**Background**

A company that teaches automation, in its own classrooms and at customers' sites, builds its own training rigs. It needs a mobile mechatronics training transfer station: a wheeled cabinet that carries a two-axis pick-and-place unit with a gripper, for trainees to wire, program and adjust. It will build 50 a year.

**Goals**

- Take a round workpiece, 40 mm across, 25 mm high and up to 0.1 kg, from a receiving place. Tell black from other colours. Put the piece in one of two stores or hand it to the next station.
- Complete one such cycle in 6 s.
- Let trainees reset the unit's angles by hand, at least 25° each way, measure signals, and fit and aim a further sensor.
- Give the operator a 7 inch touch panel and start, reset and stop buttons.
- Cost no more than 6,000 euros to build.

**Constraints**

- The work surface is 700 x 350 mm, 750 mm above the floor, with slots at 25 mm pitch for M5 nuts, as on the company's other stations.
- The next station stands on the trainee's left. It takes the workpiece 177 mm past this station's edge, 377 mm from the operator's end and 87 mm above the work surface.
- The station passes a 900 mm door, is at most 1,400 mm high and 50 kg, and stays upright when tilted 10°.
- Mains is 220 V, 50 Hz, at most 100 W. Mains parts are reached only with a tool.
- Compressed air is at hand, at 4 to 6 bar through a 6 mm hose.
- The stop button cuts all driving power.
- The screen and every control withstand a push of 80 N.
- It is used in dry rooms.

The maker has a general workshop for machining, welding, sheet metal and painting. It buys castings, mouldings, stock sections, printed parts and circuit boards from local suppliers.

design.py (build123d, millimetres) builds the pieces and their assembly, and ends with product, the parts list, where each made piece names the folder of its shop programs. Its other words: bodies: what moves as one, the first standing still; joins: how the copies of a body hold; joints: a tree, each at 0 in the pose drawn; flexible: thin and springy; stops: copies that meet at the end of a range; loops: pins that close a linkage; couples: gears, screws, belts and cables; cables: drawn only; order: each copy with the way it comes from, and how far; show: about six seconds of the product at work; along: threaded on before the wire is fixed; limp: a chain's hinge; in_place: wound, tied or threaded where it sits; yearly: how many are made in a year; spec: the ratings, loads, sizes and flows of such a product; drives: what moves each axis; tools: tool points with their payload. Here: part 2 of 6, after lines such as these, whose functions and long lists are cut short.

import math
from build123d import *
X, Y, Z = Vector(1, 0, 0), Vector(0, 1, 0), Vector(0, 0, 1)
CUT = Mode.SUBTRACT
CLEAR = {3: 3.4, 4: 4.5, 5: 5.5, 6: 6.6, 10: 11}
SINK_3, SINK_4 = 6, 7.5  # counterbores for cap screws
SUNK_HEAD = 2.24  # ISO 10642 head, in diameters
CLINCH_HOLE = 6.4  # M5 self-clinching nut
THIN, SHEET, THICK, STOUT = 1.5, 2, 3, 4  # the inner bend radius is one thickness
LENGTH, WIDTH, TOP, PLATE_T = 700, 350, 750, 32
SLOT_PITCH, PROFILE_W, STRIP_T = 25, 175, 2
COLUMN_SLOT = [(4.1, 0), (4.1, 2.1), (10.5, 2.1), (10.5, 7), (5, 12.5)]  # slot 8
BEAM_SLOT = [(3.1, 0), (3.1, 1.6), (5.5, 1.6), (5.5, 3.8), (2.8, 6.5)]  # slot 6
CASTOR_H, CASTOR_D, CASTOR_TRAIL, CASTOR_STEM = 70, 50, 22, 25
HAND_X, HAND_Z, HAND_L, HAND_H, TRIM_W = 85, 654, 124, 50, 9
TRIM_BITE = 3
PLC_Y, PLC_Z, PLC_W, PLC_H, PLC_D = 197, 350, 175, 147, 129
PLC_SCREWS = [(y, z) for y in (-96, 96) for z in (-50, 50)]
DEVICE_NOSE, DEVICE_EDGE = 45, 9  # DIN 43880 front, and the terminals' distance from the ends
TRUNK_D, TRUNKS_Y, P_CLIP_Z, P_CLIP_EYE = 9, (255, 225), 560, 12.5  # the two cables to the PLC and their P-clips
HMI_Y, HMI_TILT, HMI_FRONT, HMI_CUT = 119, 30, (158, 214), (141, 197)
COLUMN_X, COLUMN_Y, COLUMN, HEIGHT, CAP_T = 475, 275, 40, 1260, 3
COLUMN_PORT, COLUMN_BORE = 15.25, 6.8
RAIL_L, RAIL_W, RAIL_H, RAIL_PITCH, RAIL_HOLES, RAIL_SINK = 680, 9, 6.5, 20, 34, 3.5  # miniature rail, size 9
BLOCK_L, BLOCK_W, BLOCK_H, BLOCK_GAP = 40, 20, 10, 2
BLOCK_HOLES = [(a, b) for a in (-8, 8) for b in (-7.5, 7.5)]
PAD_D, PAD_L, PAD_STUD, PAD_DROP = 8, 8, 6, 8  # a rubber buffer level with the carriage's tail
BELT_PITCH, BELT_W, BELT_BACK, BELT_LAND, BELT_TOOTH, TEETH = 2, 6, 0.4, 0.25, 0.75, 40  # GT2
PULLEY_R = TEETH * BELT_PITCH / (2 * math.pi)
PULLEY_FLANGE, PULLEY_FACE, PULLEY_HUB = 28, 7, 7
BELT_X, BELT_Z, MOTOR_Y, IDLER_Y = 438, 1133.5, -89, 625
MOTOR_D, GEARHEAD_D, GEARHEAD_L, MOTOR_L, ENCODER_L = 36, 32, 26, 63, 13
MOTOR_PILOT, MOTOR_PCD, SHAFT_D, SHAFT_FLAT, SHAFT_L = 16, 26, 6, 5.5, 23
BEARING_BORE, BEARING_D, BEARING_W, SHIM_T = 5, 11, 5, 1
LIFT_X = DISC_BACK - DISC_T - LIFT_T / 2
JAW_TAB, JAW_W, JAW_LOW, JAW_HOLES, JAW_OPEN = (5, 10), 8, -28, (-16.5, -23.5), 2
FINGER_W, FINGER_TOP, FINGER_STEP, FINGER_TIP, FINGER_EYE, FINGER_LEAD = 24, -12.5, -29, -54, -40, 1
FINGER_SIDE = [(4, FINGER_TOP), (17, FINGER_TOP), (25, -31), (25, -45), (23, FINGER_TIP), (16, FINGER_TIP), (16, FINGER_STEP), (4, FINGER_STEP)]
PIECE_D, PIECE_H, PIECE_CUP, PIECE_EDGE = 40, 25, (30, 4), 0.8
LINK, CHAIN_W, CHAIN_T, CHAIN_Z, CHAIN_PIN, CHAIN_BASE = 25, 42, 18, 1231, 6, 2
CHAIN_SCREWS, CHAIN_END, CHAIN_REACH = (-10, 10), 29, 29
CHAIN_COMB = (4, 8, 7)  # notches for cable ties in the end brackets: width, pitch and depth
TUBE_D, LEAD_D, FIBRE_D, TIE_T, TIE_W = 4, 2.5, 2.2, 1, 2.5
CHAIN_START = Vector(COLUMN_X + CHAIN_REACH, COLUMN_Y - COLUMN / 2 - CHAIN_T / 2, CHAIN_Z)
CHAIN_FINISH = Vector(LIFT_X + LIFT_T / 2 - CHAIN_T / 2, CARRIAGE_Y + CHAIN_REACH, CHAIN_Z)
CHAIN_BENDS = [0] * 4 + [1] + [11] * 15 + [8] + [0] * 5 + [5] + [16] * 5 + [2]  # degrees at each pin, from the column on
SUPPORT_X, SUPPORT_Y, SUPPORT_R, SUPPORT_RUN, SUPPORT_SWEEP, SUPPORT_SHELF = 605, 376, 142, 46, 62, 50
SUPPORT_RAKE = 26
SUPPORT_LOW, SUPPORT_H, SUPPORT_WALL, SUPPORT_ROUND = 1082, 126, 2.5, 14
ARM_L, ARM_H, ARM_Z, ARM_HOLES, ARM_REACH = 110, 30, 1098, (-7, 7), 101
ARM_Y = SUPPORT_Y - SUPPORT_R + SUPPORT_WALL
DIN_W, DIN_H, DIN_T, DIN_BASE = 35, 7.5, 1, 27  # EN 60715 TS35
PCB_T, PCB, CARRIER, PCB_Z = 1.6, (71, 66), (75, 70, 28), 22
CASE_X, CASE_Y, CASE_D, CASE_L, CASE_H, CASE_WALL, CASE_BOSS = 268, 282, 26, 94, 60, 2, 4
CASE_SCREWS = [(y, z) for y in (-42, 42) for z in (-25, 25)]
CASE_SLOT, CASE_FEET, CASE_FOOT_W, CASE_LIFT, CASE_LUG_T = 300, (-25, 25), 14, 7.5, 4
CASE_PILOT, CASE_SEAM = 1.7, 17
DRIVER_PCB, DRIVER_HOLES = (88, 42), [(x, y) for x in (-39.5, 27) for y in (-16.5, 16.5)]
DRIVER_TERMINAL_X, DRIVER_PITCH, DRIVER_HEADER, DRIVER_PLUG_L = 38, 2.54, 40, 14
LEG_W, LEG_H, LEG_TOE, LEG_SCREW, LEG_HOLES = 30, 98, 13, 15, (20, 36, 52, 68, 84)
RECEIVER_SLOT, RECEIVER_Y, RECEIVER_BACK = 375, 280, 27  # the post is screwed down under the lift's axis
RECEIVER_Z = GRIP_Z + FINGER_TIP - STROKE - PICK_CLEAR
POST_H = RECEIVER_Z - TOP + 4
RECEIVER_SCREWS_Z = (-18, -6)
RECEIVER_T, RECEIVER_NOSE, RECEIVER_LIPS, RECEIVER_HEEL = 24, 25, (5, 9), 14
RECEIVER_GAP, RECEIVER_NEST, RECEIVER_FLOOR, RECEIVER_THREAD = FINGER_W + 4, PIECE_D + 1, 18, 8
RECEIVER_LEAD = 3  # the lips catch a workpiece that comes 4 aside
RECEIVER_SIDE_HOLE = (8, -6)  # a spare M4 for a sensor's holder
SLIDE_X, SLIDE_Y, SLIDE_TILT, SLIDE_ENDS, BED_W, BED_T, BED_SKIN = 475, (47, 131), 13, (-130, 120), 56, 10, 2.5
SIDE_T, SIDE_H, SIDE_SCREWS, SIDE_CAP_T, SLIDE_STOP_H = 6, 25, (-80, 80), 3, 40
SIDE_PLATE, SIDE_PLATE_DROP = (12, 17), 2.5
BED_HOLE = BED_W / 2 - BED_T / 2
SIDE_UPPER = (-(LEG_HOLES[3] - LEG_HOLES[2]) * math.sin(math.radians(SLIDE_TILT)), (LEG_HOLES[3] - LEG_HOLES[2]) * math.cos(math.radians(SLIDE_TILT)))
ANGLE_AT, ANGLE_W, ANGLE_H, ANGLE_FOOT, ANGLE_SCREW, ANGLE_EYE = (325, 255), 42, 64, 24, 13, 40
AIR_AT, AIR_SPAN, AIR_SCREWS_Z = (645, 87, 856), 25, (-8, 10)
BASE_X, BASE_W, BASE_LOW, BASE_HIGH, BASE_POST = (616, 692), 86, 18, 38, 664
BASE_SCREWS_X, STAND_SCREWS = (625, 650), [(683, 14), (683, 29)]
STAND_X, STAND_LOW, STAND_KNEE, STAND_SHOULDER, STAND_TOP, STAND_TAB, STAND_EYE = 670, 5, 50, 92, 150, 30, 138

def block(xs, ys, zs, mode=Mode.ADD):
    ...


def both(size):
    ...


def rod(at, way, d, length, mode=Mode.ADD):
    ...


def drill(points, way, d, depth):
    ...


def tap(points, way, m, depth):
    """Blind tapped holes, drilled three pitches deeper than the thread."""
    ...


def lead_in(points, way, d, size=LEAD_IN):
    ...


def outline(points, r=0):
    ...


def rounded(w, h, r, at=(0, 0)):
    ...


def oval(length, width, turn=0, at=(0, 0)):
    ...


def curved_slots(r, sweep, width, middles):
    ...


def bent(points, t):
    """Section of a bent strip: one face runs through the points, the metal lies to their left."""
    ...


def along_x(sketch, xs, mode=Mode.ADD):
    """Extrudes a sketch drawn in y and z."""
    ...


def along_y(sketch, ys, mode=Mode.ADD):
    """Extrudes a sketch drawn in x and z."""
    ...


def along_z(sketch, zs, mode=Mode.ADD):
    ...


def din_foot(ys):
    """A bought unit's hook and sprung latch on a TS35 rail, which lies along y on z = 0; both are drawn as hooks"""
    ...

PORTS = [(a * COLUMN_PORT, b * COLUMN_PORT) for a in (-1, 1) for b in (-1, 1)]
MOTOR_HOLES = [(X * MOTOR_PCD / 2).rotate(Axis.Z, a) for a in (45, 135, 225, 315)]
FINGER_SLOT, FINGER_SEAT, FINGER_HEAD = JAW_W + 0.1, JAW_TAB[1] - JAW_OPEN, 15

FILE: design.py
def make_finger():
    """Drawn shut on a workpiece, whose axis is z."""
    with BuildPart() as finger:
        along_x(outline(FINGER_SIDE), both(FINGER_W))
        drill([(0, 0, FINGER_TIP)], Z, PIECE_D, FINGER_STEP - FINGER_TIP)
        lead_in([(0, 0, FINGER_TIP)], Z, PIECE_D, FINGER_LEAD)
        block(both(FINGER_SLOT), (0, FINGER_SEAT), (FINGER_STEP, FINGER_TOP), CUT)
        drill([(0, FINGER_SEAT, z) for z in JAW_HOLES], Y, CLEAR[3], PIECE_D / 2)
        drill([(0, FINGER_HEAD, z) for z in JAW_HOLES], Y, SINK_3, PIECE_D / 2)
        drill([(0, FINGER_HEAD, FINGER_EYE)], Y, 3, PIECE_D / 2)
    return finger.part


def support_plan(inset):
    r, end = SUPPORT_R - inset, math.radians(SUPPORT_SWEEP)
    inner = SUPPORT_R - SUPPORT_SHELF
    with BuildSketch() as plan:
        with BuildLine():
            Polyline((0, -inner), (inset + SUPPORT_RAKE - SUPPORT_RUN, -inner), (1.7 * inset - SUPPORT_RUN, -r), (0, -r))
            CenterArc((0, 0), r, -90, SUPPORT_SWEEP)
            Line((r * math.sin(end), -r * math.cos(end)), (inner * math.sin(end), -inner * math.cos(end)))
            CenterArc((0, 0), inner, -90, SUPPORT_SWEEP)
        make_face()
        fillet(plan.vertices().sort_by_distance((-SUPPORT_RUN, -r, 0))[0], SUPPORT_ROUND + 2 - inset)
    return plan.sketch


def support_body(inset):
    with BuildPart() as body:
        along_z(support_plan(inset), (0, SUPPORT_H - inset))
        brow = body.edges().group_by(Axis.Z)[-1].filter_by(lambda e: math.hypot(e.center().X, e.center().Y) > SUPPORT_R - SUPPORT_SHELF + 10 and e.center().X < 0.6 * SUPPORT_R)
        fillet(brow, SUPPORT_ROUND - inset)
    return body.part


def make_chain_support():
    """A curved shell whose shelf catches the chain's sag."""
    with BuildPart() as support:
        add(support_body(0))
        add(support_body(SUPPORT_WALL), mode=CUT)
        block((-SUPPORT_RUN, 0), (ARM_Y - SUPPORT_Y, ARM_Y - SUPPORT_Y + STOUT + 1), (0, ARM_Z - SUPPORT_LOW + ARM_H / 2 + 1), CUT)
        drill([(COLUMN_X + COLUMN / 2 + ARM_REACH - SUPPORT_X, -SUPPORT_R, ARM_Z - SUPPORT_LOW + z) for z in ARM_HOLES], Y, CLEAR[5], SUPPORT_WALL + 1)
    return support.part


def make_support_arm():
    with BuildPart() as arm:
        along_z(bent([(0, 12), (0, ARM_Y - COLUMN_Y), (ARM_L, ARM_Y - COLUMN_Y)], STOUT), both(ARM_H))
        drill([(0, 0, z) for z in ARM_HOLES], X, CLEAR[5], STOUT)
        drill([(ARM_REACH, ARM_Y - COLUMN_Y, z) for z in ARM_HOLES], Y, CLINCH_HOLE, STOUT)
    return arm.part


# ---------------------------------------------------------------- receiver, slides and brackets

def upright(t, reach, height, holes):
    """Stands on its screw at the origin; the upright's back is at x = reach."""
    with BuildPart() as leg:
        along_y(bent([(-LEG_TOE, 0), (reach, 0), (reach, height)], t), both(LEG_W))
        fillet(leg.edges().filter_by(Axis.X).group_by(Axis.Z)[-1] + leg.edges().filter_by(Axis.Z).group_by(Axis.X)[0], 3)
        drill([(0, 0, 0)], Z, CLEAR[5], t)
        drill([(reach, 0, z) for z in holes], -X, CLEAR[4], t)
    return leg.part


def make_leg():
    return upright(THICK, LEG_SCREW, LEG_H, LEG_HOLES)


def make_receiver_post():
    return upright(STOUT, LIFT_X + RECEIVER_BACK + STOUT - RECEIVER_SLOT, POST_H, [*LEG_HOLES[:3], *[RECEIVER_Z - TOP + z for z in RECEIVER_SCREWS_Z]])


def receiver_plan():
    return rounded(RECEIVER_NOSE + RECEIVER_BACK, PIECE_D, 2, ((RECEIVER_BACK - RECEIVER_NOSE) / 2, 0))


def make_receiver():
    """The workpiece stands at the origin between two lips; the fingers come down at its open sides."""
    with BuildPart() as receiver:
        along_z(receiver_plan(), (-RECEIVER_T, RECEIVER_LIPS[1]))
        block((-RECEIVER_NOSE, 0), both(PIECE_D), (RECEIVER_LIPS[0], RECEIVER_LIPS[1]), CUT)
        block(both(RECEIVER_GAP), both(PIECE_D), (0, RECEIVER_LIPS[1]), CUT)
        drill([(0, 0, 0)], Z, RECEIVER_NEST, RECEIVER_LIPS[1])
        chamfer(receiver.edges().filter_by(GeomType.CIRCLE).filter_by(lambda e: e.radius > PIECE_D / 2 and e.center().Z > 1), RECEIVER_LEAD)
        block((-RECEIVER_NOSE, RECEIVER_HEEL), both(PIECE_D), (-RECEIVER_T, -RECEIVER_FLOOR), CUT)
        tap([(RECEIVER_BACK, 0, z) for z in RECEIVER_SCREWS_Z], -X, 4, RECEIVER_THREAD)
        tap([(RECEIVER_SIDE_HOLE[0], -PIECE_D / 2, RECEIVER_SIDE_HOLE[1])], Y, 4, RECEIVER_THREAD)
        drill([(0, 0, 0)], -Z, 4, RECEIVER_T)
    return receiver.part


def bed_section():
    w, h = BED_W / 2, BED_T / 2
    return outline([(-w, h), (-w, -h), (BED_T - w, -h), (BED_T - w, h - BED_SKIN), (w - BED_T, h - BED_SKIN), (w - BED_T, -h), (w, -h), (w, h)], 0.5)


BED_THREAD = 8


def make_slide_bed():
    with BuildPart() as bed:
        along_x(bed_section(), SLIDE_ENDS)
        for s in (-1, 1):
            drill([(x, s * BED_W / 2, 0) for x in (0, *SIDE_SCREWS)], -s * Y, 4, BED_T)
            tap([(SLIDE_ENDS[s > 0], y, 0) for y in (-BED_HOLE, BED_HOLE)], -s * X, 4, BED_THREAD)
    return bed.part


def side_section():
    w, low = SIDE_T / 2, -BED_T / 2
    half = [(w, low), (w, low + 11), (w - 1.5, low + 11), (w - 1.5, low + 16), (w, low + 16), (w, low + SIDE_H)]
    return outline(half + [(-y, z) for y, z in half[::-1]], 0.5)


def make_slide_rail():
    with BuildPart() as rail:
        along_x(side_section(), SLIDE_ENDS)
        drill([(x, -SIDE_T / 2, 0) for x in (0, *SIDE_SCREWS)], Y, CLEAR[4], SIDE_T)
        drill([(SIDE_UPPER[0], -SIDE_T / 2, SIDE_UPPER[1])], Y, 4, SIDE_T)
    return rail.part


def make_rail_plate():
    """It lies under a screw of the slide's rail, which is at the origin."""
    with BuildPart() as plate:
        along_z(rounded(*SIDE_PLATE, 1, (0, -SIDE_PLATE_DROP)), (0, THIN))
        drill([(0, 0, 0)], Z, CLEAR[4], THIN)
    return plate.part


def make_rail_cap():
    with BuildPart() as cap:
        along_z(rounded(SIDE_T, SIDE_H - BED_T, 1), (0, SIDE_CAP_T))
    return cap.part


def make_slide_stop():
    with BuildPart() as stop:
        along_z(rounded(BED_W + 2 * SIDE_T, SLIDE_STOP_H, 3, (0, SLIDE_STOP_H / 2 - BED_T + 3)), (0, SHEET))
        drill([(x, 0, 0) for x in (-BED_HOLE, BED_HOLE)], Z, CLEAR[4], SHEET)
    return stop.part


def make_sensor_bracket():
    with BuildPart() as bracket:
        along_y(bent([(ANGLE_SCREW - ANGLE_FOOT, 0), (ANGLE_SCREW, 0), (ANGLE_SCREW, ANGLE_H)], SHEET), both(ANGLE_W))
        fillet(bracket.edges().filter_by(Axis.X).group_by(Axis.Z)[-1] + bracket.edges().filter_by(Axis.Z).group_by(Axis.X)[0], 2)
        drill([(0, 0, 0)], Z, CLEAR[5], SHEET)
        drill([(ANGLE_SCREW, 0, ANGLE_EYE)], -X, CLEAR[6], SHEET)
        along_x(Pos(0, ANGLE_EYE) * curved_slots(13, 110, CLEAR[3], (45, 225)), (ANGLE_SCREW - SHEET, ANGLE_SCREW), CUT)
    return bracket.part


def make_air_unit_base():
    w, (x0, x1) = BASE_W / 2, [x - STAND_X for x in BASE_X]
    with BuildSketch() as side:
        Polygon((x0, 0), (x1, 0), (x1, BASE_HIGH), (BASE_POST - STAND_X, BASE_HIGH), (BASE_POST - STAND_X, BASE_LOW), (x0, BASE_LOW), align=None)
        fillet(side.vertices().filter_by(lambda v: v.Y > 1), 3)
    with BuildPart() as base:
        along_x(bent([(-w, BASE_HIGH), (-w, 0), (w, 0), (w, BASE_HIGH)], SHEET), (x0, x1))
        along_y(side.sketch, (-w, w), Mode.INTERSECT)
        drill([(x - STAND_X, 0, 0) for x in BASE_SCREWS_X], Z, CLEAR[5], SHEET)
        drill([(x - STAND_X, -w, z) for x, z in STAND_SCREWS], Y, CLEAR[5], BASE_W)
    return base.part


def make_air_unit_stand():
    w, deep = BASE_W / 2 - SHEET, BASE_X[1] - STAND_X
    with BuildPart() as stand:
        along_z(bent([(deep, w), (0, w), (0, -w), (deep, -w)], SHEET), (STAND_LOW, STAND_SHOULDER))
        along_y(outline([(deep, STAND_KNEE), (deep, STAND_SHOULDER), (3 * SHEET, STAND_SHOULDER)]), (-w, w), CUT)
        along_x(rounded(STAND_TAB, STAND_TOP - STAND_KNEE, 4, (0, (STAND_TOP + STAND_KNEE) / 2)), (0, SHEET))
        drill([(x - STAND_X, -w, z) for x, z in STAND_SCREWS], Y, CLINCH_HOLE, 2 * w)
        drill([(0, 0, AIR_AT[2] - TOP + z) for z in AIR_SCREWS_Z], X, CLEAR[4], SHEET)
        drill([(0, 0, STAND_EYE)], X, CLEAR[10], SHEET)
    return stand.part


def make_workpiece():
    with BuildPart() as piece:
        rod((0, 0, 0), Z, PIECE_D, PIECE_H)
        chamfer(piece.edges().filter_by(GeomType.CIRCLE), PIECE_EDGE)
        drill([(0, 0, PIECE_H)], -Z, *PIECE_CUP)
    return piece.part


# ---------------------------------------------------------------- boards and the controller's case

def make_digital_board():
    with BuildPart() as board:
        block(both(PCB[0]), both(PCB[1]), (0, PCB_T))
    return board.part


def make_analogue_board():
    with BuildPart() as board:
        block(both(PCB[0]), both(PCB[1]), (0, PCB_T))
    return board.part


def make_driver_board():
    with BuildPart() as board:
        block(both(DRIVER_PCB[0]), both(DRIVER_PCB[1]), (0, PCB_T))
        drill([(*p, 0) for p in DRIVER_HOLES], Z, 2.7, PCB_T)
    return board.part


CASE_MID = CASE_LIFT + CASE_H / 2
CASE_SEAT = CASE_D - CASE_WALL - CASE_BOSS


def make_controller_case():
    """Open toward -x. It stands on two feet, whose lugs are screwed to the slot behind it."""
    lug = CASE_SLOT - CASE_X
    with BuildPart() as case:
        along_x(rounded(CASE_L, CASE_H, 3, (0, CASE_MID)), (0, CASE_D))
        along_x(rounded(CASE_L + 1, CASE_H + 1, 3, (0, CASE_MID)) - rounded(CASE_L - 1, CASE_H - 1, 2.5, (0, CASE_MID)), (CASE_SEAM, CASE_SEAM + 0.8), CUT)
        for y in CASE_FEET:
            block((0, CASE_D), [y + u for u in both(CASE_FOOT_W)], (0, CASE_LIFT + 1))
            along_z(rounded(lug + CASE_FOOT_W / 2, CASE_FOOT_W, 3, (lug / 2 + CASE_FOOT_W / 4, y)), (0, CASE_LUG_T))
        drill([(lug, y, 0) for y in CASE_FEET], Z, CLEAR[5], CASE_LUG_T)
        along_x(rounded(CASE_L - 2 * CASE_WALL, CASE_H - 2 * CASE_WALL, 1, (0, CASE_MID)), (0, CASE_D - CASE_WALL), CUT)
        for y, z in CASE_SCREWS:
            along_x(rounded(7, 7, 2, (y + math.copysign(0.5, y), CASE_MID + z + math.copysign(0.5, z))), (0, CASE_D - CASE_WALL))
        for y, z in DRIVER_HOLES:
            rod((CASE_SEAT, -y, CASE_MID + z), X, 5.5, CASE_BOSS)
        drill([(0, y, CASE_MID + z) for y, z in CASE_SCREWS], X, CASE_PILOT, 7)
        drill([(CASE_SEAT, -y, CASE_MID + z) for y, z in DRIVER_HOLES], X, CASE_PILOT, CASE_BOSS + CASE_WALL)
        block((CASE_SEAT - PCB_T - 12, CASE_SEAT - PCB_T + 0.5), (-CASE_L / 2, CASE_WALL - CASE_L / 2), [CASE_MID + z for z in both(DRIVER_HEADER + 1)], CUT)
        drill([(CASE_SEAM / 2, y, CASE_LIFT + CASE_H) for y in (-28, -18, 12, 20, 28)], -Z, 4, CASE_WALL)  # lamps are seen, and heat leaves, through these
    return case.part


def make_controller_lid():
    with BuildPart() as lid:
        along_z(rounded(CASE_L, CASE_H, 3), (0, STRIP_T))
        drill([(*p, 0) for p in CASE_SCREWS], Z, 2.4, STRIP_T)
    return lid.part


# ---------------------------------------------------------------- bought: fasteners

def socket(z, flats, depth):
    with BuildSketch() as key:
        RegularPolygon(flats / 2, 6, major_radius=False)
    along_z(key.sketch, (z - depth, z), CUT)


def make_cap_screw(m, length):
    head, key = {3: (5.5, 2.5), 4: (7, 3), 5: (8.5, 4)}[m]
    with BuildPart() as screw:
        rod((0, 0, 0), Z, head, m)
        chamfer(screw.edges().group_by(Axis.Z)[-1], m / 10)
        rod((0, 0, 0), -Z, m, length)
        socket(m, key, 0.55 * m)
    return screw.part


def make_button_screw(m, length):
    r, h = 0.95 * m, 0.55 * m
    with BuildPart() as screw:
        with BuildSketch(Plane.XZ):
            with BuildLine():
                Polyline((0.4 * r, h), (0, h), (0, -length), (m / 2, -length), (m / 2, 0), (r, 0), (r, 0.15 * h))
                ThreePointArc((r, 0.15 * h), (0.72 * r, 0.66 * h), (0.4 * r, h))
            make_face()
        revolve(axis=Axis.Z)
        socket(h, 0.6 * m, 0.6 * h)
    return screw.part


def make_sunk_screw(m, length):
    r = SUNK_HEAD * m / 2
    with BuildPart() as screw:
        Cone(m / 2, r, r - m / 2, align=(Align.CENTER, Align.CENTER, Align.MAX))
        rod((0, 0, 0), -Z, m, length)
        socket(0, 0.6 * m, 0.4 * m)
    return screw.part


def make_tapping_screw():
    with BuildPart() as screw:
        rod((0, 0, 0), Z, 4.2, 1.8)
        fillet(screw.edges().group_by(Axis.Z)[-1], 0.8)
        rod((0, 0, 0), -Z, 2.2, 4.7)
        with Locations((0, 0, -5.6)):
            Cone(0.2, 1.1, 1.8)
    return screw.part


def make_ring(bore, d, h):
    with BuildPart() as ring:
        rod((0, 0, 0), Z, d, h)
        drill([(0, 0, 0)], Z, bore, h)
    return ring.part


def make_pin(d, length):
    with BuildPart() as pin:
        rod((0, 0, 0), Z, d, length)
        chamfer(pin.edges().filter_by(GeomType.CIRCLE), min(0.5, length / 15))
    return pin.part


def make_nut(m, flats, h):
    with BuildPart() as nut:
        with BuildSketch():
            RegularPolygon(flats / 2, 6, major_radius=False)
            Circle(m / 2, mode=CUT)
        extrude(amount=h)
    return nut.part


def make_lock_nut():
    with BuildPart() as nut:
        add(make_nut(10, 16, 8.4))
        rod((0, 0, 8.4), Z, 15, 3)
        fillet(nut.edges().group_by(Axis.Z)[-1], 1)
        drill([(0, 0, 0)], Z, 10, 11.4)
    return nut.part


def make_hexagon_screw(m, flats, h, length):
    with BuildPart() as screw:
        with BuildSketch():
            RegularPolygon(flats / 2, 6, major_radius=False)
        extrude(amount=h)
        rod((0, 0, 0), -Z, m, length)
    return screw.part


def make_clinch_nut():
    with BuildPart() as nut:
        rod((0, 0, 0), Z, 8.7, 2)
        rod((0, 0, 0), -Z, CLINCH_HOLE, 0.9)
        drill([(0, 0, 2)], -Z, 5, 3)
    return nut.part


# ---------------------------------------------------------------- bought: catalogue units

SLOT_8_THREAD = 5  # thread diameter
SLOT_8_L = 16  # length of the hammer head, across the groove
SLOT_8_W = 7.8  # width of the head, which passes the opening
SLOT_8_B = 4.2  # thickness under the lips
SLOT_8_BEVEL = 1.8  # bevel at the head's lower ends
SLOT_8_RIB = 1.6  # height of the neck that stands in the opening


def make_slot_8_nut():
    with BuildPart() as nut:
        with BuildSketch(Plane.YZ):
            with BuildLine():
                Polyline((-SLOT_8_L / 2, 0), (-SLOT_8_L / 2, SLOT_8_BEVEL - SLOT_8_B), (SLOT_8_BEVEL - SLOT_8_L / 2, -SLOT_8_B), (SLOT_8_L / 2 - SLOT_8_BEVEL, -SLOT_8_B), (SLOT_8_L / 2, SLOT_8_BEVEL - SLOT_8_B), (SLOT_8_L / 2, 0), close=True)
            make_face()
        extrude(amount=SLOT_8_W / 2, both=True)
        with BuildSketch() as plan:
            Rectangle(SLOT_8_W, SLOT_8_L)
            fillet([v for v in plan.vertices() if v.X * v.Y > 0], SLOT_8_W * 0.45)  # two corners are round, so that it can turn one way
        extrude(amount=-SLOT_8_B, mode=Mode.INTERSECT)
        with BuildSketch() as neck:
            Rectangle(SLOT_8_W, SLOT_8_W)
            fillet([v for v in neck.vertices() if v.X * v.Y > 0], SLOT_8_W * 0.45)  # the neck's other corners stop it at a quarter turn
        extrude(amount=SLOT_8_RIB)
        Cylinder(SLOT_8_THREAD / 2, 4 * SLOT_8_B, mode=Mode.SUBTRACT)
    return nut.part


def make_sprung_nut():
    """A hammer nut that stays where it is put in an upright slot. Its two leaves stand 1 deeper when free, and are drawn pressed on the slot's floor."""
    floor = COLUMN_SLOT[1][1] - COLUMN_SLOT[-1][1]
    with BuildPart() as nut:
        add(make_slot_8_nut())
        for s in (-1, 1):
            along_x(outline([(s * 5.6, -SLOT_8_B), (s * 6, -SLOT_8_B), (s * 4.4, floor), (s * 4, floor)]), both(4))
    return nut.part


SLOT_6_THREAD = 4  # thread diameter
SLOT_6_L = 10  # length of the hammer head, across the groove
SLOT_6_W = 5.8  # width of the head, which passes the opening
SLOT_6_B = 3.1  # thickness under the lips
SLOT_6_BEVEL = 1  # bevel at the head's lower ends
SLOT_6_RIB = 1.3  # height of the neck that stands in the opening


def make_slot_6_nut():
    with BuildPart() as nut:
        with BuildSketch(Plane.YZ):
            with BuildLine():
                Polyline((-SLOT_6_L / 2, 0), (-SLOT_6_L / 2, SLOT_6_BEVEL - SLOT_6_B), (SLOT_6_BEVEL - SLOT_6_L / 2, -SLOT_6_B), (SLOT_6_L / 2 - SLOT_6_BEVEL, -SLOT_6_B), (SLOT_6_L / 2, SLOT_6_BEVEL - SLOT_6_B), (SLOT_6_L / 2, 0), close=True)
            make_face()
        extrude(amount=SLOT_6_W / 2, both=True)
        with BuildSketch() as plan:
            Rectangle(SLOT_6_W, SLOT_6_L)
            fillet([v for v in plan.vertices() if v.X * v.Y > 0], SLOT_6_W * 0.45)  # two corners are round, so that it can turn one way
        extrude(amount=-SLOT_6_B, mode=Mode.INTERSECT)
        with BuildSketch() as neck:
            Rectangle(SLOT_6_W, SLOT_6_W)
            fillet([v for v in neck.vertices() if v.X * v.Y > 0], SLOT_6_W * 0.45)  # the neck's other corners stop it at a quarter turn
        extrude(amount=SLOT_6_RIB)
        Cylinder(SLOT_6_THREAD / 2, 4 * SLOT_6_B, mode=Mode.SUBTRACT)
    return nut.part


MAINS_W = 31  # overall width
MAINS_H = 51.5  # overall height
MAINS_CORE = 31  # width of the flange without its screw lugs
MAINS_T = 3  # flange thickness
MAINS_CUT_W = 27.5  # cut-out width
MAINS_CUT_H = 47.5  # cut-out height
MAINS_CUT_R = 2  # largest corner radius of the cut-out
MAINS_SCREWS = []  # screws from the middle, along x; none if it snaps in
MAINS_SCREW = 3.4  # screw hole, countersunk for M3
MAINS_CLIPS = [-1, 1]  # sides with a snap, -1 and 1; none if it is screwed
MAINS_PANEL = 1.5  # panel thickness (snap-in: exact, screwed: the most)
MAINS_INLET_Y = -13.5  # middle of the inlet from the middle of the cut-out
MAINS_FUSE_Y = [0.3]  # middle of the fuse drawer; none without a fuse
MAINS_SWITCH_Y = 14  # middle of the switch
MAINS_TILT = 9  # the rocker's tilt to either side
MAINS_BEHIND = 24  # depth of the body behind the panel's outside
MAINS_TAB = 4.8  # tab width, 0.8 thick
MAINS_TAB_L = 8  # tab length


def make_mains_inlet():
    floor = MAINS_T - 16.5  # the pins stand on it
    with BuildPart() as inlet:
        with BuildSketch():
            RectangleRounded(MAINS_CORE, MAINS_H, 2)
            for x in MAINS_SCREWS:
                with Locations((x, 0)):
                    Circle(MAINS_W / 2 - abs(x))
            make_hull()
        extrude(amount=MAINS_T)
        with BuildSketch():
            RectangleRounded(MAINS_CUT_W - 0.4, MAINS_CUT_H - 0.4, MAINS_CUT_R + 0.3)
        extrude(amount=-MAINS_BEHIND)
        with BuildSketch(Plane.XY.offset(MAINS_T)):
            with Locations((0, MAINS_INLET_Y)):
                Polygon((-12.3, -8.3), (12.3, -8.3), (12.3, 3.3), (7.3, 8.3), (-7.3, 8.3), (-12.3, 3.3), align=None)
        extrude(amount=-16.5, mode=Mode.SUBTRACT)
        with Locations((-7, MAINS_INLET_Y - 2, floor - 0.5), (7, MAINS_INLET_Y - 2, floor - 0.5), (0, MAINS_INLET_Y + 2, floor - 0.5)):
            Box(2, 4, 15.5, align=(Align.CENTER, Align.CENTER, Align.MIN))
        with Locations((-7, MAINS_INLET_Y - 2, -MAINS_BEHIND), (7, MAINS_INLET_Y - 2, -MAINS_BEHIND), (0, MAINS_INLET_Y + 2, -MAINS_BEHIND), *[(x, MAINS_SWITCH_Y + y, -MAINS_BEHIND) for x in (-4, 4) for y in (-3.5, 3.5)]):
            Box(0.8, MAINS_TAB, 2 * MAINS_TAB_L)
        with Locations((0, MAINS_SWITCH_Y, MAINS_T)):
            Box(19.2, 13, 18, mode=Mode.SUBTRACT)  # the rocker's well
        for x in MAINS_SCREWS:
            with Locations((x, 0, MAINS_T)):
                CounterSinkHole(MAINS_SCREW / 2, 3.2)
        for side in MAINS_CLIPS:  # snaps that spring out behind the panel
            with BuildSketch(Plane.XZ):
                Polygon((side * (MAINS_CUT_W / 2 - 0.5), -MAINS_PANEL - 0.1), (side * (MAINS_CUT_W / 2 + 1), -MAINS_PANEL - 0.1), (side * (MAINS_CUT_W / 2 - 0.5), -MAINS_PANEL - 7), align=None)
            extrude(amount=4, both=True)
        for y in MAINS_FUSE_Y:
            with BuildSketch(Plane.XY.offset(MAINS_T)):
                with Locations((0, y)):
                    Rectangle(24, 8)
                    Rectangle(23, 7, mode=Mode.SUBTRACT)
                with Locations((0, y - 3)):
                    Rectangle(7, 2)  # notch to pull the drawer out
            extrude(amount=-1.5, mode=Mode.SUBTRACT)
    return inlet.part


def make_mains_rocker():
    with BuildPart() as rocker:
        with BuildSketch(Plane.XZ):
            Polygon((-8.8, 3.2), (0, 1.8), (8.8, 3.2), (8.2, -3), (-8.2, -3), align=None)
        extrude(amount=6.3, both=True)
    return rocker.part.moved(Location((0, MAINS_SWITCH_Y, MAINS_T - 1), (0, -MAINS_TILT, 0)))


EMERGENCY_D = 22  # threaded body in the hole
EMERGENCY_COLLAR = 29.5  # collar diameter
EMERGENCY_COLLAR_H = 11  # collar height
EMERGENCY_HEAD = 30  # mushroom head diameter
EMERGENCY_HEAD_H = 19  # head height
EMERGENCY_RISE = 39  # head's top above the panel, without a key
EMERGENCY_TRAVEL = 5  # travel to the latch
EMERGENCY_KEY_D = 0  # lock barrel in the head, 0 for twist release
EMERGENCY_PANEL = 2  # panel thickness that it is drawn for
EMERGENCY_MAX_PANEL = 5  # thickest panel
EMERGENCY_NUT = 29  # fixing ring diameter
EMERGENCY_NUT_H = 6  # fixing ring height
EMERGENCY_DEEP = 47  # depth behind the panel's front, without solder tabs
EMERGENCY_BLOCK_W = 10  # width of one contact block
EMERGENCY_BLOCK_L = 38  # length of the contact blocks
EMERGENCY_BLOCKS = 2  # contact blocks side by side
EMERGENCY_SCREW = 5.5  # head of a terminal screw, turned from behind (0: solder tabs)
EMERGENCY_TERM_W = 0  # solder tab's width (0: screw terminals)
EMERGENCY_TERM_T = 0  # solder tab's thickness
EMERGENCY_TERM_L = 0  # solder tab's length


def make_emergency_body():
    with BuildPart() as body:
        Cylinder(EMERGENCY_COLLAR / 2, EMERGENCY_COLLAR_H, align=(Align.CENTER, Align.CENTER, Align.MIN))
        fillet(body.edges().group_by(Axis.Z)[-1], 1.2)
        Cylinder(EMERGENCY_D / 2, EMERGENCY_MAX_PANEL + EMERGENCY_NUT_H + 2, rotation=(180, 0, 0), align=(Align.CENTER, Align.CENTER, Align.MIN))
        with Locations((0, 0, EMERGENCY_COLLAR_H)):
            Cylinder(0.41 * EMERGENCY_D + 0.15, 2 * EMERGENCY_TRAVEL + 2, mode=Mode.SUBTRACT)  # the head's stem slides here
    return body.part


def make_emergency_head():
    with BuildPart() as head:
        with Locations((0, 0, EMERGENCY_RISE - EMERGENCY_HEAD_H / 2)):
            Cylinder(EMERGENCY_HEAD / 2, EMERGENCY_HEAD_H)
        fillet(head.edges().group_by(Axis.Z)[-1], 0.5 * EMERGENCY_HEAD_H)
        fillet(head.edges().group_by(Axis.Z)[0], 1.5)
        with Locations((0, 0, EMERGENCY_COLLAR_H - 0.8)):
            Cylinder(0.41 * EMERGENCY_D, EMERGENCY_RISE - EMERGENCY_COLLAR_H - 2, align=(Align.CENTER, Align.CENTER, Align.MIN))
        if EMERGENCY_KEY_D:
            with Locations((0, 0, EMERGENCY_RISE - 1)):
                Cylinder(EMERGENCY_KEY_D / 2, 5, align=(Align.CENTER, Align.CENTER, Align.MIN))
            with Locations((0, 0, EMERGENCY_RISE + 4)):
                Box(2, 0.55 * EMERGENCY_KEY_D, 6, mode=Mode.SUBTRACT)  # keyway
        else:
            with BuildSketch(Plane.XY.offset(EMERGENCY_RISE)):  # arrows that show the way to turn
                for a in (0, 120, 240):
                    SlotArc(CenterArc((0, 0), 0.19 * EMERGENCY_HEAD, a, 60), 0.035 * EMERGENCY_HEAD)
                    with Locations(Location((0.19 * EMERGENCY_HEAD * math.cos(math.radians(a)), 0.19 * EMERGENCY_HEAD * math.sin(math.radians(a)), 0), (0, 0, a + 30))):
                        RegularPolygon(0.07 * EMERGENCY_HEAD, 3)
            extrude(amount=-0.7, mode=Mode.SUBTRACT)
    return head.part


def make_emergency_nut():
    with BuildPart() as nut:
        with Locations((0, 0, -EMERGENCY_PANEL - EMERGENCY_NUT_H / 2)):
            Cylinder(EMERGENCY_NUT / 2, EMERGENCY_NUT_H)
            with PolarLocations(EMERGENCY_NUT / 2, 12):
                Cylinder(0.05 * EMERGENCY_NUT, EMERGENCY_NUT_H, mode=Mode.SUBTRACT)
            Cylinder(EMERGENCY_D / 2, EMERGENCY_NUT_H, mode=Mode.SUBTRACT)
    return nut.part


def make_emergency_contacts():
    top = -EMERGENCY_MAX_PANEL - EMERGENCY_NUT_H - 2
    with BuildPart() as contacts:
        with Locations((0, 0, top - 3)):
            Box(EMERGENCY_COLLAR, EMERGENCY_COLLAR, 6)  # coupling on the body's end
        fillet(contacts.edges().filter_by(Axis.Z), 2)
        with Locations((0, 0, (top - 6 - EMERGENCY_DEEP) / 2)):
            with GridLocations(EMERGENCY_BLOCK_W, 0, EMERGENCY_BLOCKS, 1):
                Box(EMERGENCY_BLOCK_W - 0.3, EMERGENCY_BLOCK_L, EMERGENCY_DEEP + top - 6)
        if EMERGENCY_SCREW:
            with GridLocations(EMERGENCY_BLOCK_W, EMERGENCY_BLOCK_L, EMERGENCY_BLOCKS, 2):
                with Locations((0, 0, 8 - EMERGENCY_DEEP)):
                    Box(4.5, 12, 4.5, mode=Mode.SUBTRACT)  # the wire goes in at the block's end
            with GridLocations(EMERGENCY_BLOCK_W, EMERGENCY_BLOCK_L - 10, EMERGENCY_BLOCKS, 2):
                with Locations((0, 0, -EMERGENCY_DEEP)):
                    Cylinder(EMERGENCY_SCREW / 2 + 0.5, 6, mode=Mode.SUBTRACT)
                with Locations((0, 0, 2.2 - EMERGENCY_DEEP)):
                    Cylinder(EMERGENCY_SCREW / 2, 2.4)  # terminal screw, sunk
                with Locations((0, 0, 1 - EMERGENCY_DEEP)):
                    Box(EMERGENCY_SCREW, 1, 1.6, mode=Mode.SUBTRACT)
        else:
            with Locations((0, 0, -EMERGENCY_DEEP - EMERGENCY_TERM_L / 2)):
                with GridLocations(EMERGENCY_BLOCK_W, EMERGENCY_BLOCK_L - 1.6 * EMERGENCY_TERM_W, EMERGENCY_BLOCKS, 2):
                    Box(EMERGENCY_TERM_W, EMERGENCY_TERM_T, EMERGENCY_TERM_L)
    return contacts.part


PUSH_BEZEL = 29.5  # bezel diameter
PUSH_BEZEL_H = 11  # bezel height
PUSH_THREAD = 22  # barrel thread, major diameter
PUSH_BUTTON = 22.5  # button diameter
PUSH_RAISE = 0  # button's top above the bezel
PUSH_TRAVEL = 4  # button travel
PUSH_PANEL = 2  # panel thickness for which the nut is drawn
PUSH_BLOCKS = [-10]  # x of each contact block's middle
PUSH_BLOCK_L = 40  # contact block length, along y
PUSH_DEPTH = 52  # depth behind the panel's front


def make_push_barrel():
    with BuildPart() as barrel:
        with Locations((0, 0, PUSH_BEZEL_H / 2)):
            Cylinder(PUSH_BEZEL / 2, PUSH_BEZEL_H)
        chamfer(barrel.edges().sort_by(Axis.Z)[-1], 2.2)
        with Locations((0, 0, -9)):
            Cylinder(PUSH_THREAD / 2, 18)
        with Locations((0, 0, 1)):
            Cylinder(PUSH_BUTTON / 2 + 0.15, 20, align=(Align.CENTER, Align.CENTER, Align.MIN), mode=Mode.SUBTRACT)
        with Locations((0, PUSH_THREAD / 2, -0.8)):
            Box(3, 2.4, 1.6)  # key for the notch in the panel
    return barrel.part


def make_push_button():
    with BuildPart() as button:
        with Locations((0, 0, 1.2 + PUSH_TRAVEL)):
            Cylinder(PUSH_BUTTON / 2, PUSH_BEZEL_H + PUSH_RAISE - 1.2 - PUSH_TRAVEL, align=(Align.CENTER, Align.CENTER, Align.MIN))
        fillet(button.edges().sort_by(Axis.Z)[-1], 0.8)
    return button.part


def make_push_nut():
    with BuildPart() as nut:
        with BuildSketch(Plane.XY.offset(-PUSH_PANEL)):
            Circle(14)
            with PolarLocations(14, 12):
                Circle(1, mode=Mode.SUBTRACT)  # grips for the ring spanner
            Circle(PUSH_THREAD / 2 + 0.05, mode=Mode.SUBTRACT)
        extrude(amount=-5)
    return nut.part


def make_push_blocks():
    with BuildPart() as blocks:
        with BuildSketch(Plane.XY.offset(-14)):
            RectangleRounded(30, PUSH_BLOCK_L, 2)  # collar that clips on the barrel
        extrude(amount=-10)
        with Locations((0, 0, -14)):
            Cylinder(PUSH_THREAD / 2 + 0.05, 8, mode=Mode.SUBTRACT)
        with Locations(*[(x, 0, -12 - PUSH_DEPTH / 2) for x in PUSH_BLOCKS]):
            Box(9.6, PUSH_BLOCK_L - 2, PUSH_DEPTH - 24)
        with Locations(*[(x, s * (PUSH_BLOCK_L / 2 - 6), -PUSH_DEPTH) for x in PUSH_BLOCKS for s in (-1, 1)]):
            Cylinder(3.3, 8, mode=Mode.SUBTRACT)  # terminal screws
        with Locations(*[(x, s * (PUSH_BLOCK_L / 2 - 6), -PUSH_DEPTH + 3) for x in PUSH_BLOCKS for s in (-1, 1)]):
            Cylinder(2.8, 2.4)
            Box(6, 0.8, 1.2, align=(Align.CENTER, Align.CENTER, Align.MAX), mode=Mode.SUBTRACT)
    return blocks.part


# ---------------------------------------------------------------- bought: cabinet fittings and controls

def make_castor_fork():
    axle = (CASTOR_TRAIL, CASTOR_D / 2 - CASTOR_H)
    with BuildPart() as fork:
        rod((0, 0, 0), -Z, 36, 14)
        rod((0, 0, 0), Z, 10, CASTOR_STEM)
        for ys in ((-13, -11), (11, 13)):
            along_y(outline([(-12, -10), (26, -10), (axle[0] + 9, axle[1] - 8), (axle[0] - 9, axle[1] - 8)], 3), ys)
        rod((axle[0], -15, axle[1]), Y, 6, 30)
        along_y(outline([(12, -11), (40, -11), (58, -20), (58, -22), (40, -13), (12, -13)]), (-11, 11))  # brake pedal
    return fork.part


def make_castor_wheel():
    with BuildPart() as wheel:
        rod((0, -9, 0), Y, CASTOR_D, 18)
        fillet(wheel.edges().filter_by(GeomType.CIRCLE), 3)
        rod((0, -10.8, 0), Y, 16, 21.6)
        drill([(0, -11, 0)], Y, 6.1, 22)
    return wheel.part

def make_hand_trim():
    with BuildPart() as trim:
        along_z(oval(HAND_L + 2 * TRIM_W, HAND_H + 2 * TRIM_W), (0, 3.5))
        along_z(oval(HAND_L + 2 * TRIM_BITE, HAND_H + 2 * TRIM_BITE), (-THIN, 0))
        along_z(oval(HAND_L + 2 * TRIM_BITE + 1.5, HAND_H + 2 * TRIM_BITE + 1.5), (-THIN - 2, -THIN))
        along_z(oval(HAND_L, HAND_H), (-4, 4), CUT)
        fillet(trim.edges().group_by(Axis.Z)[-1], 3)
    return trim.part


def make_grommet(d, wall, bore):
    with BuildPart() as grommet:
        rod((0, 0, 0), Z, d + 5, 2)
        rod((0, 0, 0), -Z, d, wall)
        rod((0, 0, -wall), -Z, d + 1.5, 2)
        drill([(0, 0, 2)], -Z, bore, wall + 4)
    return grommet.part


def make_p_clip():
    """Its screw is at the origin, and the cable runs along y."""
    with BuildPart() as clip:
        rod((-P_CLIP_EYE, -6, TRUNK_D / 2 + 1), Y, TRUNK_D + 2, 12)
        block((-P_CLIP_EYE, 5.5), (-6, 6), (0, SHEET))
        drill([(-P_CLIP_EYE, -6, TRUNK_D / 2 + 1)], Y, TRUNK_D, 12)
        drill([(0, 0, 0)], Z, CLEAR[5], SHEET)
    return clip.part


def make_earth_tag():
    with BuildPart() as tag:
        rod((0, 0, 0), Z, 10, 0.8)
        block((-2.5, 2.5), (3, 12), (0, 0.8))
        block((-2.5, 2.5), (9, 18), (0, 4))
        drill([(0, 0, 0)], Z, 5.3, 0.8)
    return tag.part


def make_din_rail(length, holes):
    half = [(DIN_BASE / 2, 0), (DIN_BASE / 2, DIN_H - DIN_T), (DIN_W / 2, DIN_H - DIN_T), (DIN_W / 2, DIN_H), (DIN_BASE / 2 - DIN_T, DIN_H), (DIN_BASE / 2 - DIN_T, DIN_T)]
    with BuildPart() as rail:
        along_y(outline(half + [(-x, z) for x, z in half[::-1]]), both(length))
        drill([(0, y, 0) for y in holes], Z, CLEAR[5], DIN_T)
    return rail.part


def device_pole(device, k, row):
    """Terminal k, counted from the near side, of the upper row (1) or the lower (-1)."""
    _, w, h, _, step, poles = device
    return Vector(row * (h / 2 - DEVICE_EDGE), (k - (poles - 1) / 2) * w / poles, step)


def make_din_device(device):
    _, w, h, deep, step, poles = device
    half = [(h / 2, DIN_H), (h / 2, step), (DEVICE_NOSE / 2, step), (DEVICE_NOSE / 2, deep)]
    with BuildPart() as unit:
        along_y(outline(half + [(-x, z) for x, z in half[::-1]]), both(w))
        din_foot(both(w))
        drill([device_pole(device, k, row) for k in range(poles) for row in (-1, 1)], -Z, 5, 6)
    return unit.part


def make_plc():
    """Power module, CPU and three signal modules on their rail."""
    with BuildPart() as plc:
        block((-4, 0), both(PLC_W + 32), both(PLC_H - 20))
        block((-PLC_D, -4), both(PLC_W), both(PLC_H))
        chamfer(plc.edges().group_by(Axis.X)[0].filter_by(Axis.Y), 6)
        for y in (-62, -37, -12, 38):
            block((-PLC_D, 3 - PLC_D), (y - 0.5, y + 0.5), both(PLC_H), CUT)
        block((-PLC_D, 1 - PLC_D), (-4, 30), (15, 55), CUT)
        with Locations(*[(x, y, PLC_H / 2) for x in (-100, -70, -40) for y in (-75, -50, -25, 0, 25, 50, 75)]):
            Box(22, 12, 3, mode=CUT)
        drill([(0, y, z) for y, z in PLC_SCREWS], -X, CLEAR[5], 4)
    return plc.part


HMI_DEEP, HMI_PORT = 46, (40, 60)  # network socket
CLIP_LUG, CLIP_WEB = (-18, -13), 4


def make_touch_panel():
    a, b = HMI_CUT[0] - 1, HMI_CUT[1] - 1
    with BuildPart() as panel:
        along_z(rounded(a, b, 2), (-27, 0))
        along_z(rounded(a - 12, b - 8, 5), (-HMI_DEEP, -27))
        for s in (-1, 1):
            with Locations(*[(x, s * b / 2, -16) for x in (-38, -28, -18, 18, 28, 38)]):
                Box(7, 6, 16, mode=CUT)
            with Locations(*[(x, s * b / 2, -17) for x in (-62, -49, 49, 62)]):
                Box(3.5, 4, 8, mode=CUT)
            with Locations(*[(x, s * (b - 8) / 2, -36) for x in range(-42, 43, 7)]):
                Box(3, 4, 9, mode=CUT)
            block(both(12), (s * b / 2, s * (b / 2 - 3)), CLIP_LUG, CUT)
        drill([(*HMI_PORT, -HMI_DEEP)], Z, 7, 8)
    return panel.part


def make_touch_panel_plug():
    """The 24 V plug at the panel's lower end; its cable runs up behind the panel."""
    with BuildPart() as plug:
        along_y(rounded(16, 24, 3), both(12))
    return plug.part


def screen_plan(margin):
    return rounded(96 + 2 * margin, 158 + 2 * margin, 1, (-4, 0))


def make_touch_panel_frame():
    with BuildPart() as frame:
        along_z(rounded(*HMI_FRONT, 3), (0, 6))
        chamfer(frame.edges().group_by(Axis.Z)[-1], 1.5)
        along_z(rounded(HMI_FRONT[0] - 14, HMI_FRONT[1] - 14, 2), (5.5, 6), CUT)
        along_z(screen_plan(8), (2, 6), CUT)
    return frame.part


def make_touch_screen():
    with BuildPart() as screen:
        along_z(screen_plan(6.8), (3, 5))
        along_z(screen_plan(0), (4.7, 5), CUT)
    return screen.part


def make_screen_gasket():
    with BuildPart() as gasket:
        along_z(screen_plan(8.2), (2, 5))
        along_z(screen_plan(6.8), (3, 5), CUT)
        along_z(screen_plan(0), (2, 3), CUT)
    return gasket.part


def make_panel_clip():
    """Its lug sits in a slot in the panel's side, and its screw bears on the back of the bracket."""
    with BuildPart() as clip:
        along_y(rounded(15, 14, 1.5, (0, -19)), (0, 8))
        block(both(12), (0, 8), (-26, -12 - CLIP_WEB), CUT)
        block(both(12), (-3, 0), CLIP_LUG)
        drill([(0, 4.5, -12)], -Z, 4, CLIP_WEB)
    return clip.part


def make_test_socket():
    with BuildPart() as socket_:
        rod((0, 0, 0), Z, 14.5, 2.5)
        rod((0, 0, 0), -Z, 12, 22)
        drill([(0, 0, 2.5)], -Z, 8, 18)
    return socket_.part


# ---------------------------------------------------------------- bought: travel axis

def make_column_cap():
    with BuildPart() as cap:
        along_z(rounded(COLUMN, COLUMN, 2), (0, CAP_T))
        chamfer(cap.edges().group_by(Axis.Z)[-1], 0.8)
        rod((0, 0, 0), -Z, COLUMN_BORE + 0.09, 10)
        for p in PORTS[::3]:
            rod((*p, 0), -Z, 3.6, 5)
    return cap.part


def rail_section(play):
    w, h = RAIL_W / 2 + play, RAIL_H
    half = [(w, -play), (w, 0.45 * h), (w - 0.8, 0.58 * h), (w - 0.8, 0.68 * h), (w, 0.8 * h), (w, h + play)]
    return outline(half + [(-y, z) for y, z in half[::-1]])


def make_rail():
    holes = [((k - (RAIL_HOLES - 1) / 2) * RAIL_PITCH, 0, RAIL_H) for k in range(RAIL_HOLES)]
    with BuildPart() as rail:
        along_x(rail_section(0), both(RAIL_L))
        drill(holes, -Z, 3.5, RAIL_H)
        drill(holes, -Z, 6, RAIL_SINK)
    return rail.part


def make_rail_block():
    with BuildPart() as runner:
        block(both(BLOCK_L - 10), both(BLOCK_W), (BLOCK_GAP, BLOCK_H))
        block(both(BLOCK_L), both(BLOCK_W - 0.6), (BLOCK_GAP, BLOCK_H - 0.4))
        along_x(rail_section(0.05), both(BLOCK_L), CUT)
        drill([(*p, BLOCK_H) for p in BLOCK_HOLES], -Z, 3, 3)
    return runner.part


def make_gearhead():
    with BuildPart() as head:
        rod((0, 0, 0), Z, GEARHEAD_D, GEARHEAD_L)
        chamfer(head.edges().filter_by(GeomType.CIRCLE), 0.4)
        rod((0, 0, 0), -Z, MOTOR_PILOT - 0.05, 2)
        drill(MOTOR_HOLES, Z, 3, 6)
        drill([(0, 0, -2)], Z, SHAFT_D + 0.06, 12)
    return head.part


def make_motor():
    with BuildPart() as motor:
        rod((0, 0, 0), Z, GEARHEAD_D + 1, 6)
        rod((0, 0, 6), Z, MOTOR_D, MOTOR_L - 6)
        chamfer(motor.edges().filter_by(GeomType.CIRCLE).filter_by(lambda e: e.radius > MOTOR_D / 2 - 0.1), 0.8)
        with BuildPart(mode=Mode.PRIVATE) as vent:
            along_x(oval(16, 4, at=(0, MOTOR_L - 15)), (-MOTOR_D, 4 - MOTOR_D / 2))
        add(vent.part, rotation=(0, 0, 45), mode=CUT)
    return motor.part


def make_encoder():
    with BuildPart() as cap:
        rod((0, 0, 0), Z, MOTOR_D, ENCODER_L)
        fillet(cap.edges().group_by(Axis.Z)[-1], 1)
    return cap.part


def make_motor_shaft():
    with BuildPart() as shaft:
        rod((0, 0, 10), -Z, SHAFT_D, SHAFT_L + 10)
        chamfer(shaft.edges().group_by(Axis.Z)[0], 0.4)
        block((SHAFT_FLAT - SHAFT_D / 2, SHAFT_D), both(SHAFT_D), (-SHAFT_L, 14 - SHAFT_L), CUT)
    return shaft.part


def make_motor_tie():
    """It holds the motor's two leads in a bight at +y."""
    r = MOTOR_D / 2
    with BuildPart() as tie:
        rod((0, 0, 0), Z, MOTOR_D + 2.4, 4)
        along_z(rounded(10.4, 8, 2.9, (0, r + 0.9)), (0, 4))
        block((r, r + 8), (-3, 3), (-0.5, 4.5))
        drill([(0, 0, -1)], Z, MOTOR_D, 6)
        along_z(rounded(8, 7, 1.7, (0, r + 0.2)), (0, 4), CUT)
    return tie.part


SET_SCREW_Z = -PULLEY_FACE / 2 - 1 - PULLEY_HUB / 2


def make_drive_pulley():
    face = PULLEY_FACE / 2
    with BuildPart() as pulley:
        with BuildSketch(Plane.XY.offset(-face)):
            Circle(PULLEY_R - BELT_LAND)
            with PolarLocations(PULLEY_R - BELT_LAND, TEETH, start_angle=180 / TEETH):
                Rectangle(2 * BELT_TOOTH, 1.3, mode=CUT)
        extrude(amount=PULLEY_FACE)
        rod((0, 0, face), Z, PULLEY_FLANGE, 1)
        rod((0, 0, -face), -Z, PULLEY_FLANGE, 1)
        rod((0, 0, -face - 1), -Z, 18, PULLEY_HUB)
        drill([(0, 0, face + 1)], -Z, SHAFT_D, 20)
        drill([(0, 0, SET_SCREW_Z)], X, 4, 10)
    return pulley.part


def make_set_screw(m, length):
    with BuildPart() as screw:
        rod((0, 0, 0), -Z, m, length)
        chamfer(screw.edges().group_by(Axis.Z)[0], 0.12 * m)
        socket(0, m / 2, min(0.39 * length, 0.6 * m))
    return screw.part


def make_outer_ring():
    with BuildPart() as ring:
        add(make_ring(7.2, BEARING_D, BEARING_W))
        chamfer(ring.edges().filter_by(GeomType.CIRCLE).filter_by(lambda e: e.radius > BEARING_D / 2 - 0.1), 0.3)
    return ring.part


def belt_point(s, h):
    """The point s along the pitch line, from the front of the drive pulley toward the idler, and h outside it."""
    span, half = IDLER_Y - MOTOR_Y, math.pi * PULLEY_R
    back, s = divmod(s, span + half)
    turn = max(s - span, 0) / PULLEY_R
    x, y = -(PULLEY_R + h) * math.cos(turn), min(s, span) + (PULLEY_R + h) * math.sin(turn)
    return (-x, span - y) if back else (x, y)


def make_belt():
    span = IDLER_Y - MOTOR_Y
    tooth = [(-0.6, -BELT_LAND), (-0.3, -BELT_LAND - BELT_TOOTH), (0.3, -BELT_LAND - BELT_TOOTH), (0.6, -BELT_LAND)]
    inside = [belt_point((k + 0.5) * BELT_PITCH + u, h) for k in range(2 * span // BELT_PITCH + TEETH) for u, h in tooth]
    back = oval(span + 2 * (PULLEY_R + BELT_BACK), 2 * (PULLEY_R + BELT_BACK), 90, (0, span / 2)).face().outer_wire()
    with BuildPart() as belt:
        extrude(Face(back, [Wire.make_polygon(inside)]), amount=BELT_W, dir=Z, clean=False)
    return belt.part


def make_stop_pad():
    with BuildPart() as pad:
        rod((0, 0, 0), Z, PAD_D, PAD_L)
        fillet(pad.edges().group_by(Axis.Z)[-1], 0.5)
        rod((0, 0, 0), -Z, 3, PAD_STUD)
    return pad.part


SWITCH_L = 22


def make_position_switch():
    with BuildPart() as switch:
        along_z(rounded(SWITCH_L, 12, 1.5), (0, 7))
        drill([(0, 0, 0)], Z, CLEAR[4], 7)
    return switch.part


def make_slot_switch():
    lip = BEAM_SLOT[1][1]
    with BuildPart() as switch:
        block(both(SWITCH_L), both(6), (-5, 0))
        block(both(SWITCH_L), both(8), (-lip - 2, -lip))
        drill([(-8, 0, 0)], -Z, 3, 5)
    return switch.part


# ---------------------------------------------------------------- bought: drag chain

CHAIN_HALF = CHAIN_W / 2


def chain_eyes(x, reach):
    """Outer side plates, with eyes about x."""
    for zs in ((-CHAIN_HALF, 2 - CHAIN_HALF), (CHAIN_HALF - 2, CHAIN_HALF)):
        rod((x, 0, zs[0]), Z, CHAIN_T, 2)
        block((x, x + reach), both(CHAIN_T), zs)
        drill([(x, 0, zs[0])], Z, CHAIN_PIN + 0.3, 2)


def chain_pins(x, reach):
    """Inner side plates, with pins about x."""
    for s in (-1, 1):
        rod((x, 0, s * (CHAIN_HALF - 4.2)), s * Z, CHAIN_T, 2)
        rod((x, 0, s * (CHAIN_HALF - 4.2)), s * Z, CHAIN_PIN, 4)
        block((x - reach, x), both(CHAIN_T), (s * (CHAIN_HALF - 4.2), s * (CHAIN_HALF - 2.2)))


def make_chain_link():
    free = CHAIN_T / 2 + 0.5
    with BuildPart() as link:
        chain_eyes(0, LINK - free)
        chain_pins(LINK, LINK - free)
        block((free, LINK - free), both(CHAIN_T), both(CHAIN_W))
        block((7.5, LINK - 7.5), both(CHAIN_T), both(CHAIN_W - 9))
        block((0, LINK), both(CHAIN_T - 4), both(CHAIN_W - 9), CUT)
    return link.part


def make_chain_end(fixed):
    """An end bracket, with its pivot at the origin and its screws through the base at +y."""
    s, free = -1 if fixed else 1, CHAIN_T / 2 + 0.5
    with BuildPart() as end:
        (chain_pins if fixed else chain_eyes)(0, CHAIN_REACH)
        block((s * free, s * (CHAIN_REACH + CHAIN_END)), both(CHAIN_T), both(CHAIN_W))
        block((s * free, s * (CHAIN_REACH + CHAIN_END)), (-CHAIN_T / 2, CHAIN_T / 2 - CHAIN_BASE), both(CHAIN_W - 9), CUT)
        drill([(s * CHAIN_REACH, 0, z) for z in CHAIN_SCREWS], Y, CLEAR[5], CHAIN_T)
        along_y(oval(9, 3, at=(s * CHAIN_REACH, 0)), (0, CHAIN_T), CUT)
        with Locations(*[(s * (CHAIN_REACH + CHAIN_END), 0, k * CHAIN_COMB[1]) for k in (-1.5, -0.5, 0.5, 1.5)]):
            Box(2 * CHAIN_COMB[2], CHAIN_T, CHAIN_COMB[0], mode=CUT)
    return end.part


def make_cable_tie(loop, head):
    """Drawn tight round the outline loop; its head is at the point head."""
    with BuildPart() as tie:
        along_z(offset(loop, TIE_T, mode=Mode.PRIVATE), both(TIE_W))
        along_z(rounded(4, 4, 0.5, head), both(TIE_W + 2))
        along_z(loop, both(TIE_W + 2), CUT)
    return tie.part


def make_comb_tie(pack):
    """It goes through two notches of an end bracket's comb, and holds a pack of lines down on the teeth between them."""
    low, sizes = pack
    high, back = low + sum(sizes), CHAIN_T / 2
    front = back - CHAIN_BASE - max(sizes)
    return make_cable_tie(outline([(front, low), (back, low), (back, high), (front, high)], 0.4), (front - 2, (low + high) / 2))


def chain_pivots():
    """From the column to the lift; the last two links close the loop."""
    pins, heading = [CHAIN_START], 0
    for bend in CHAIN_BENDS:
        heading += bend
        pins.append(pins[-1] + (X * LINK).rotate(Axis.Z, heading))
    gap = CHAIN_FINISH - pins[-1]
    return pins + [pins[-1] + gap / 2 + gap.normalized().cross(Z) * math.sqrt(LINK ** 2 - gap.length ** 2 / 4), CHAIN_FINISH]
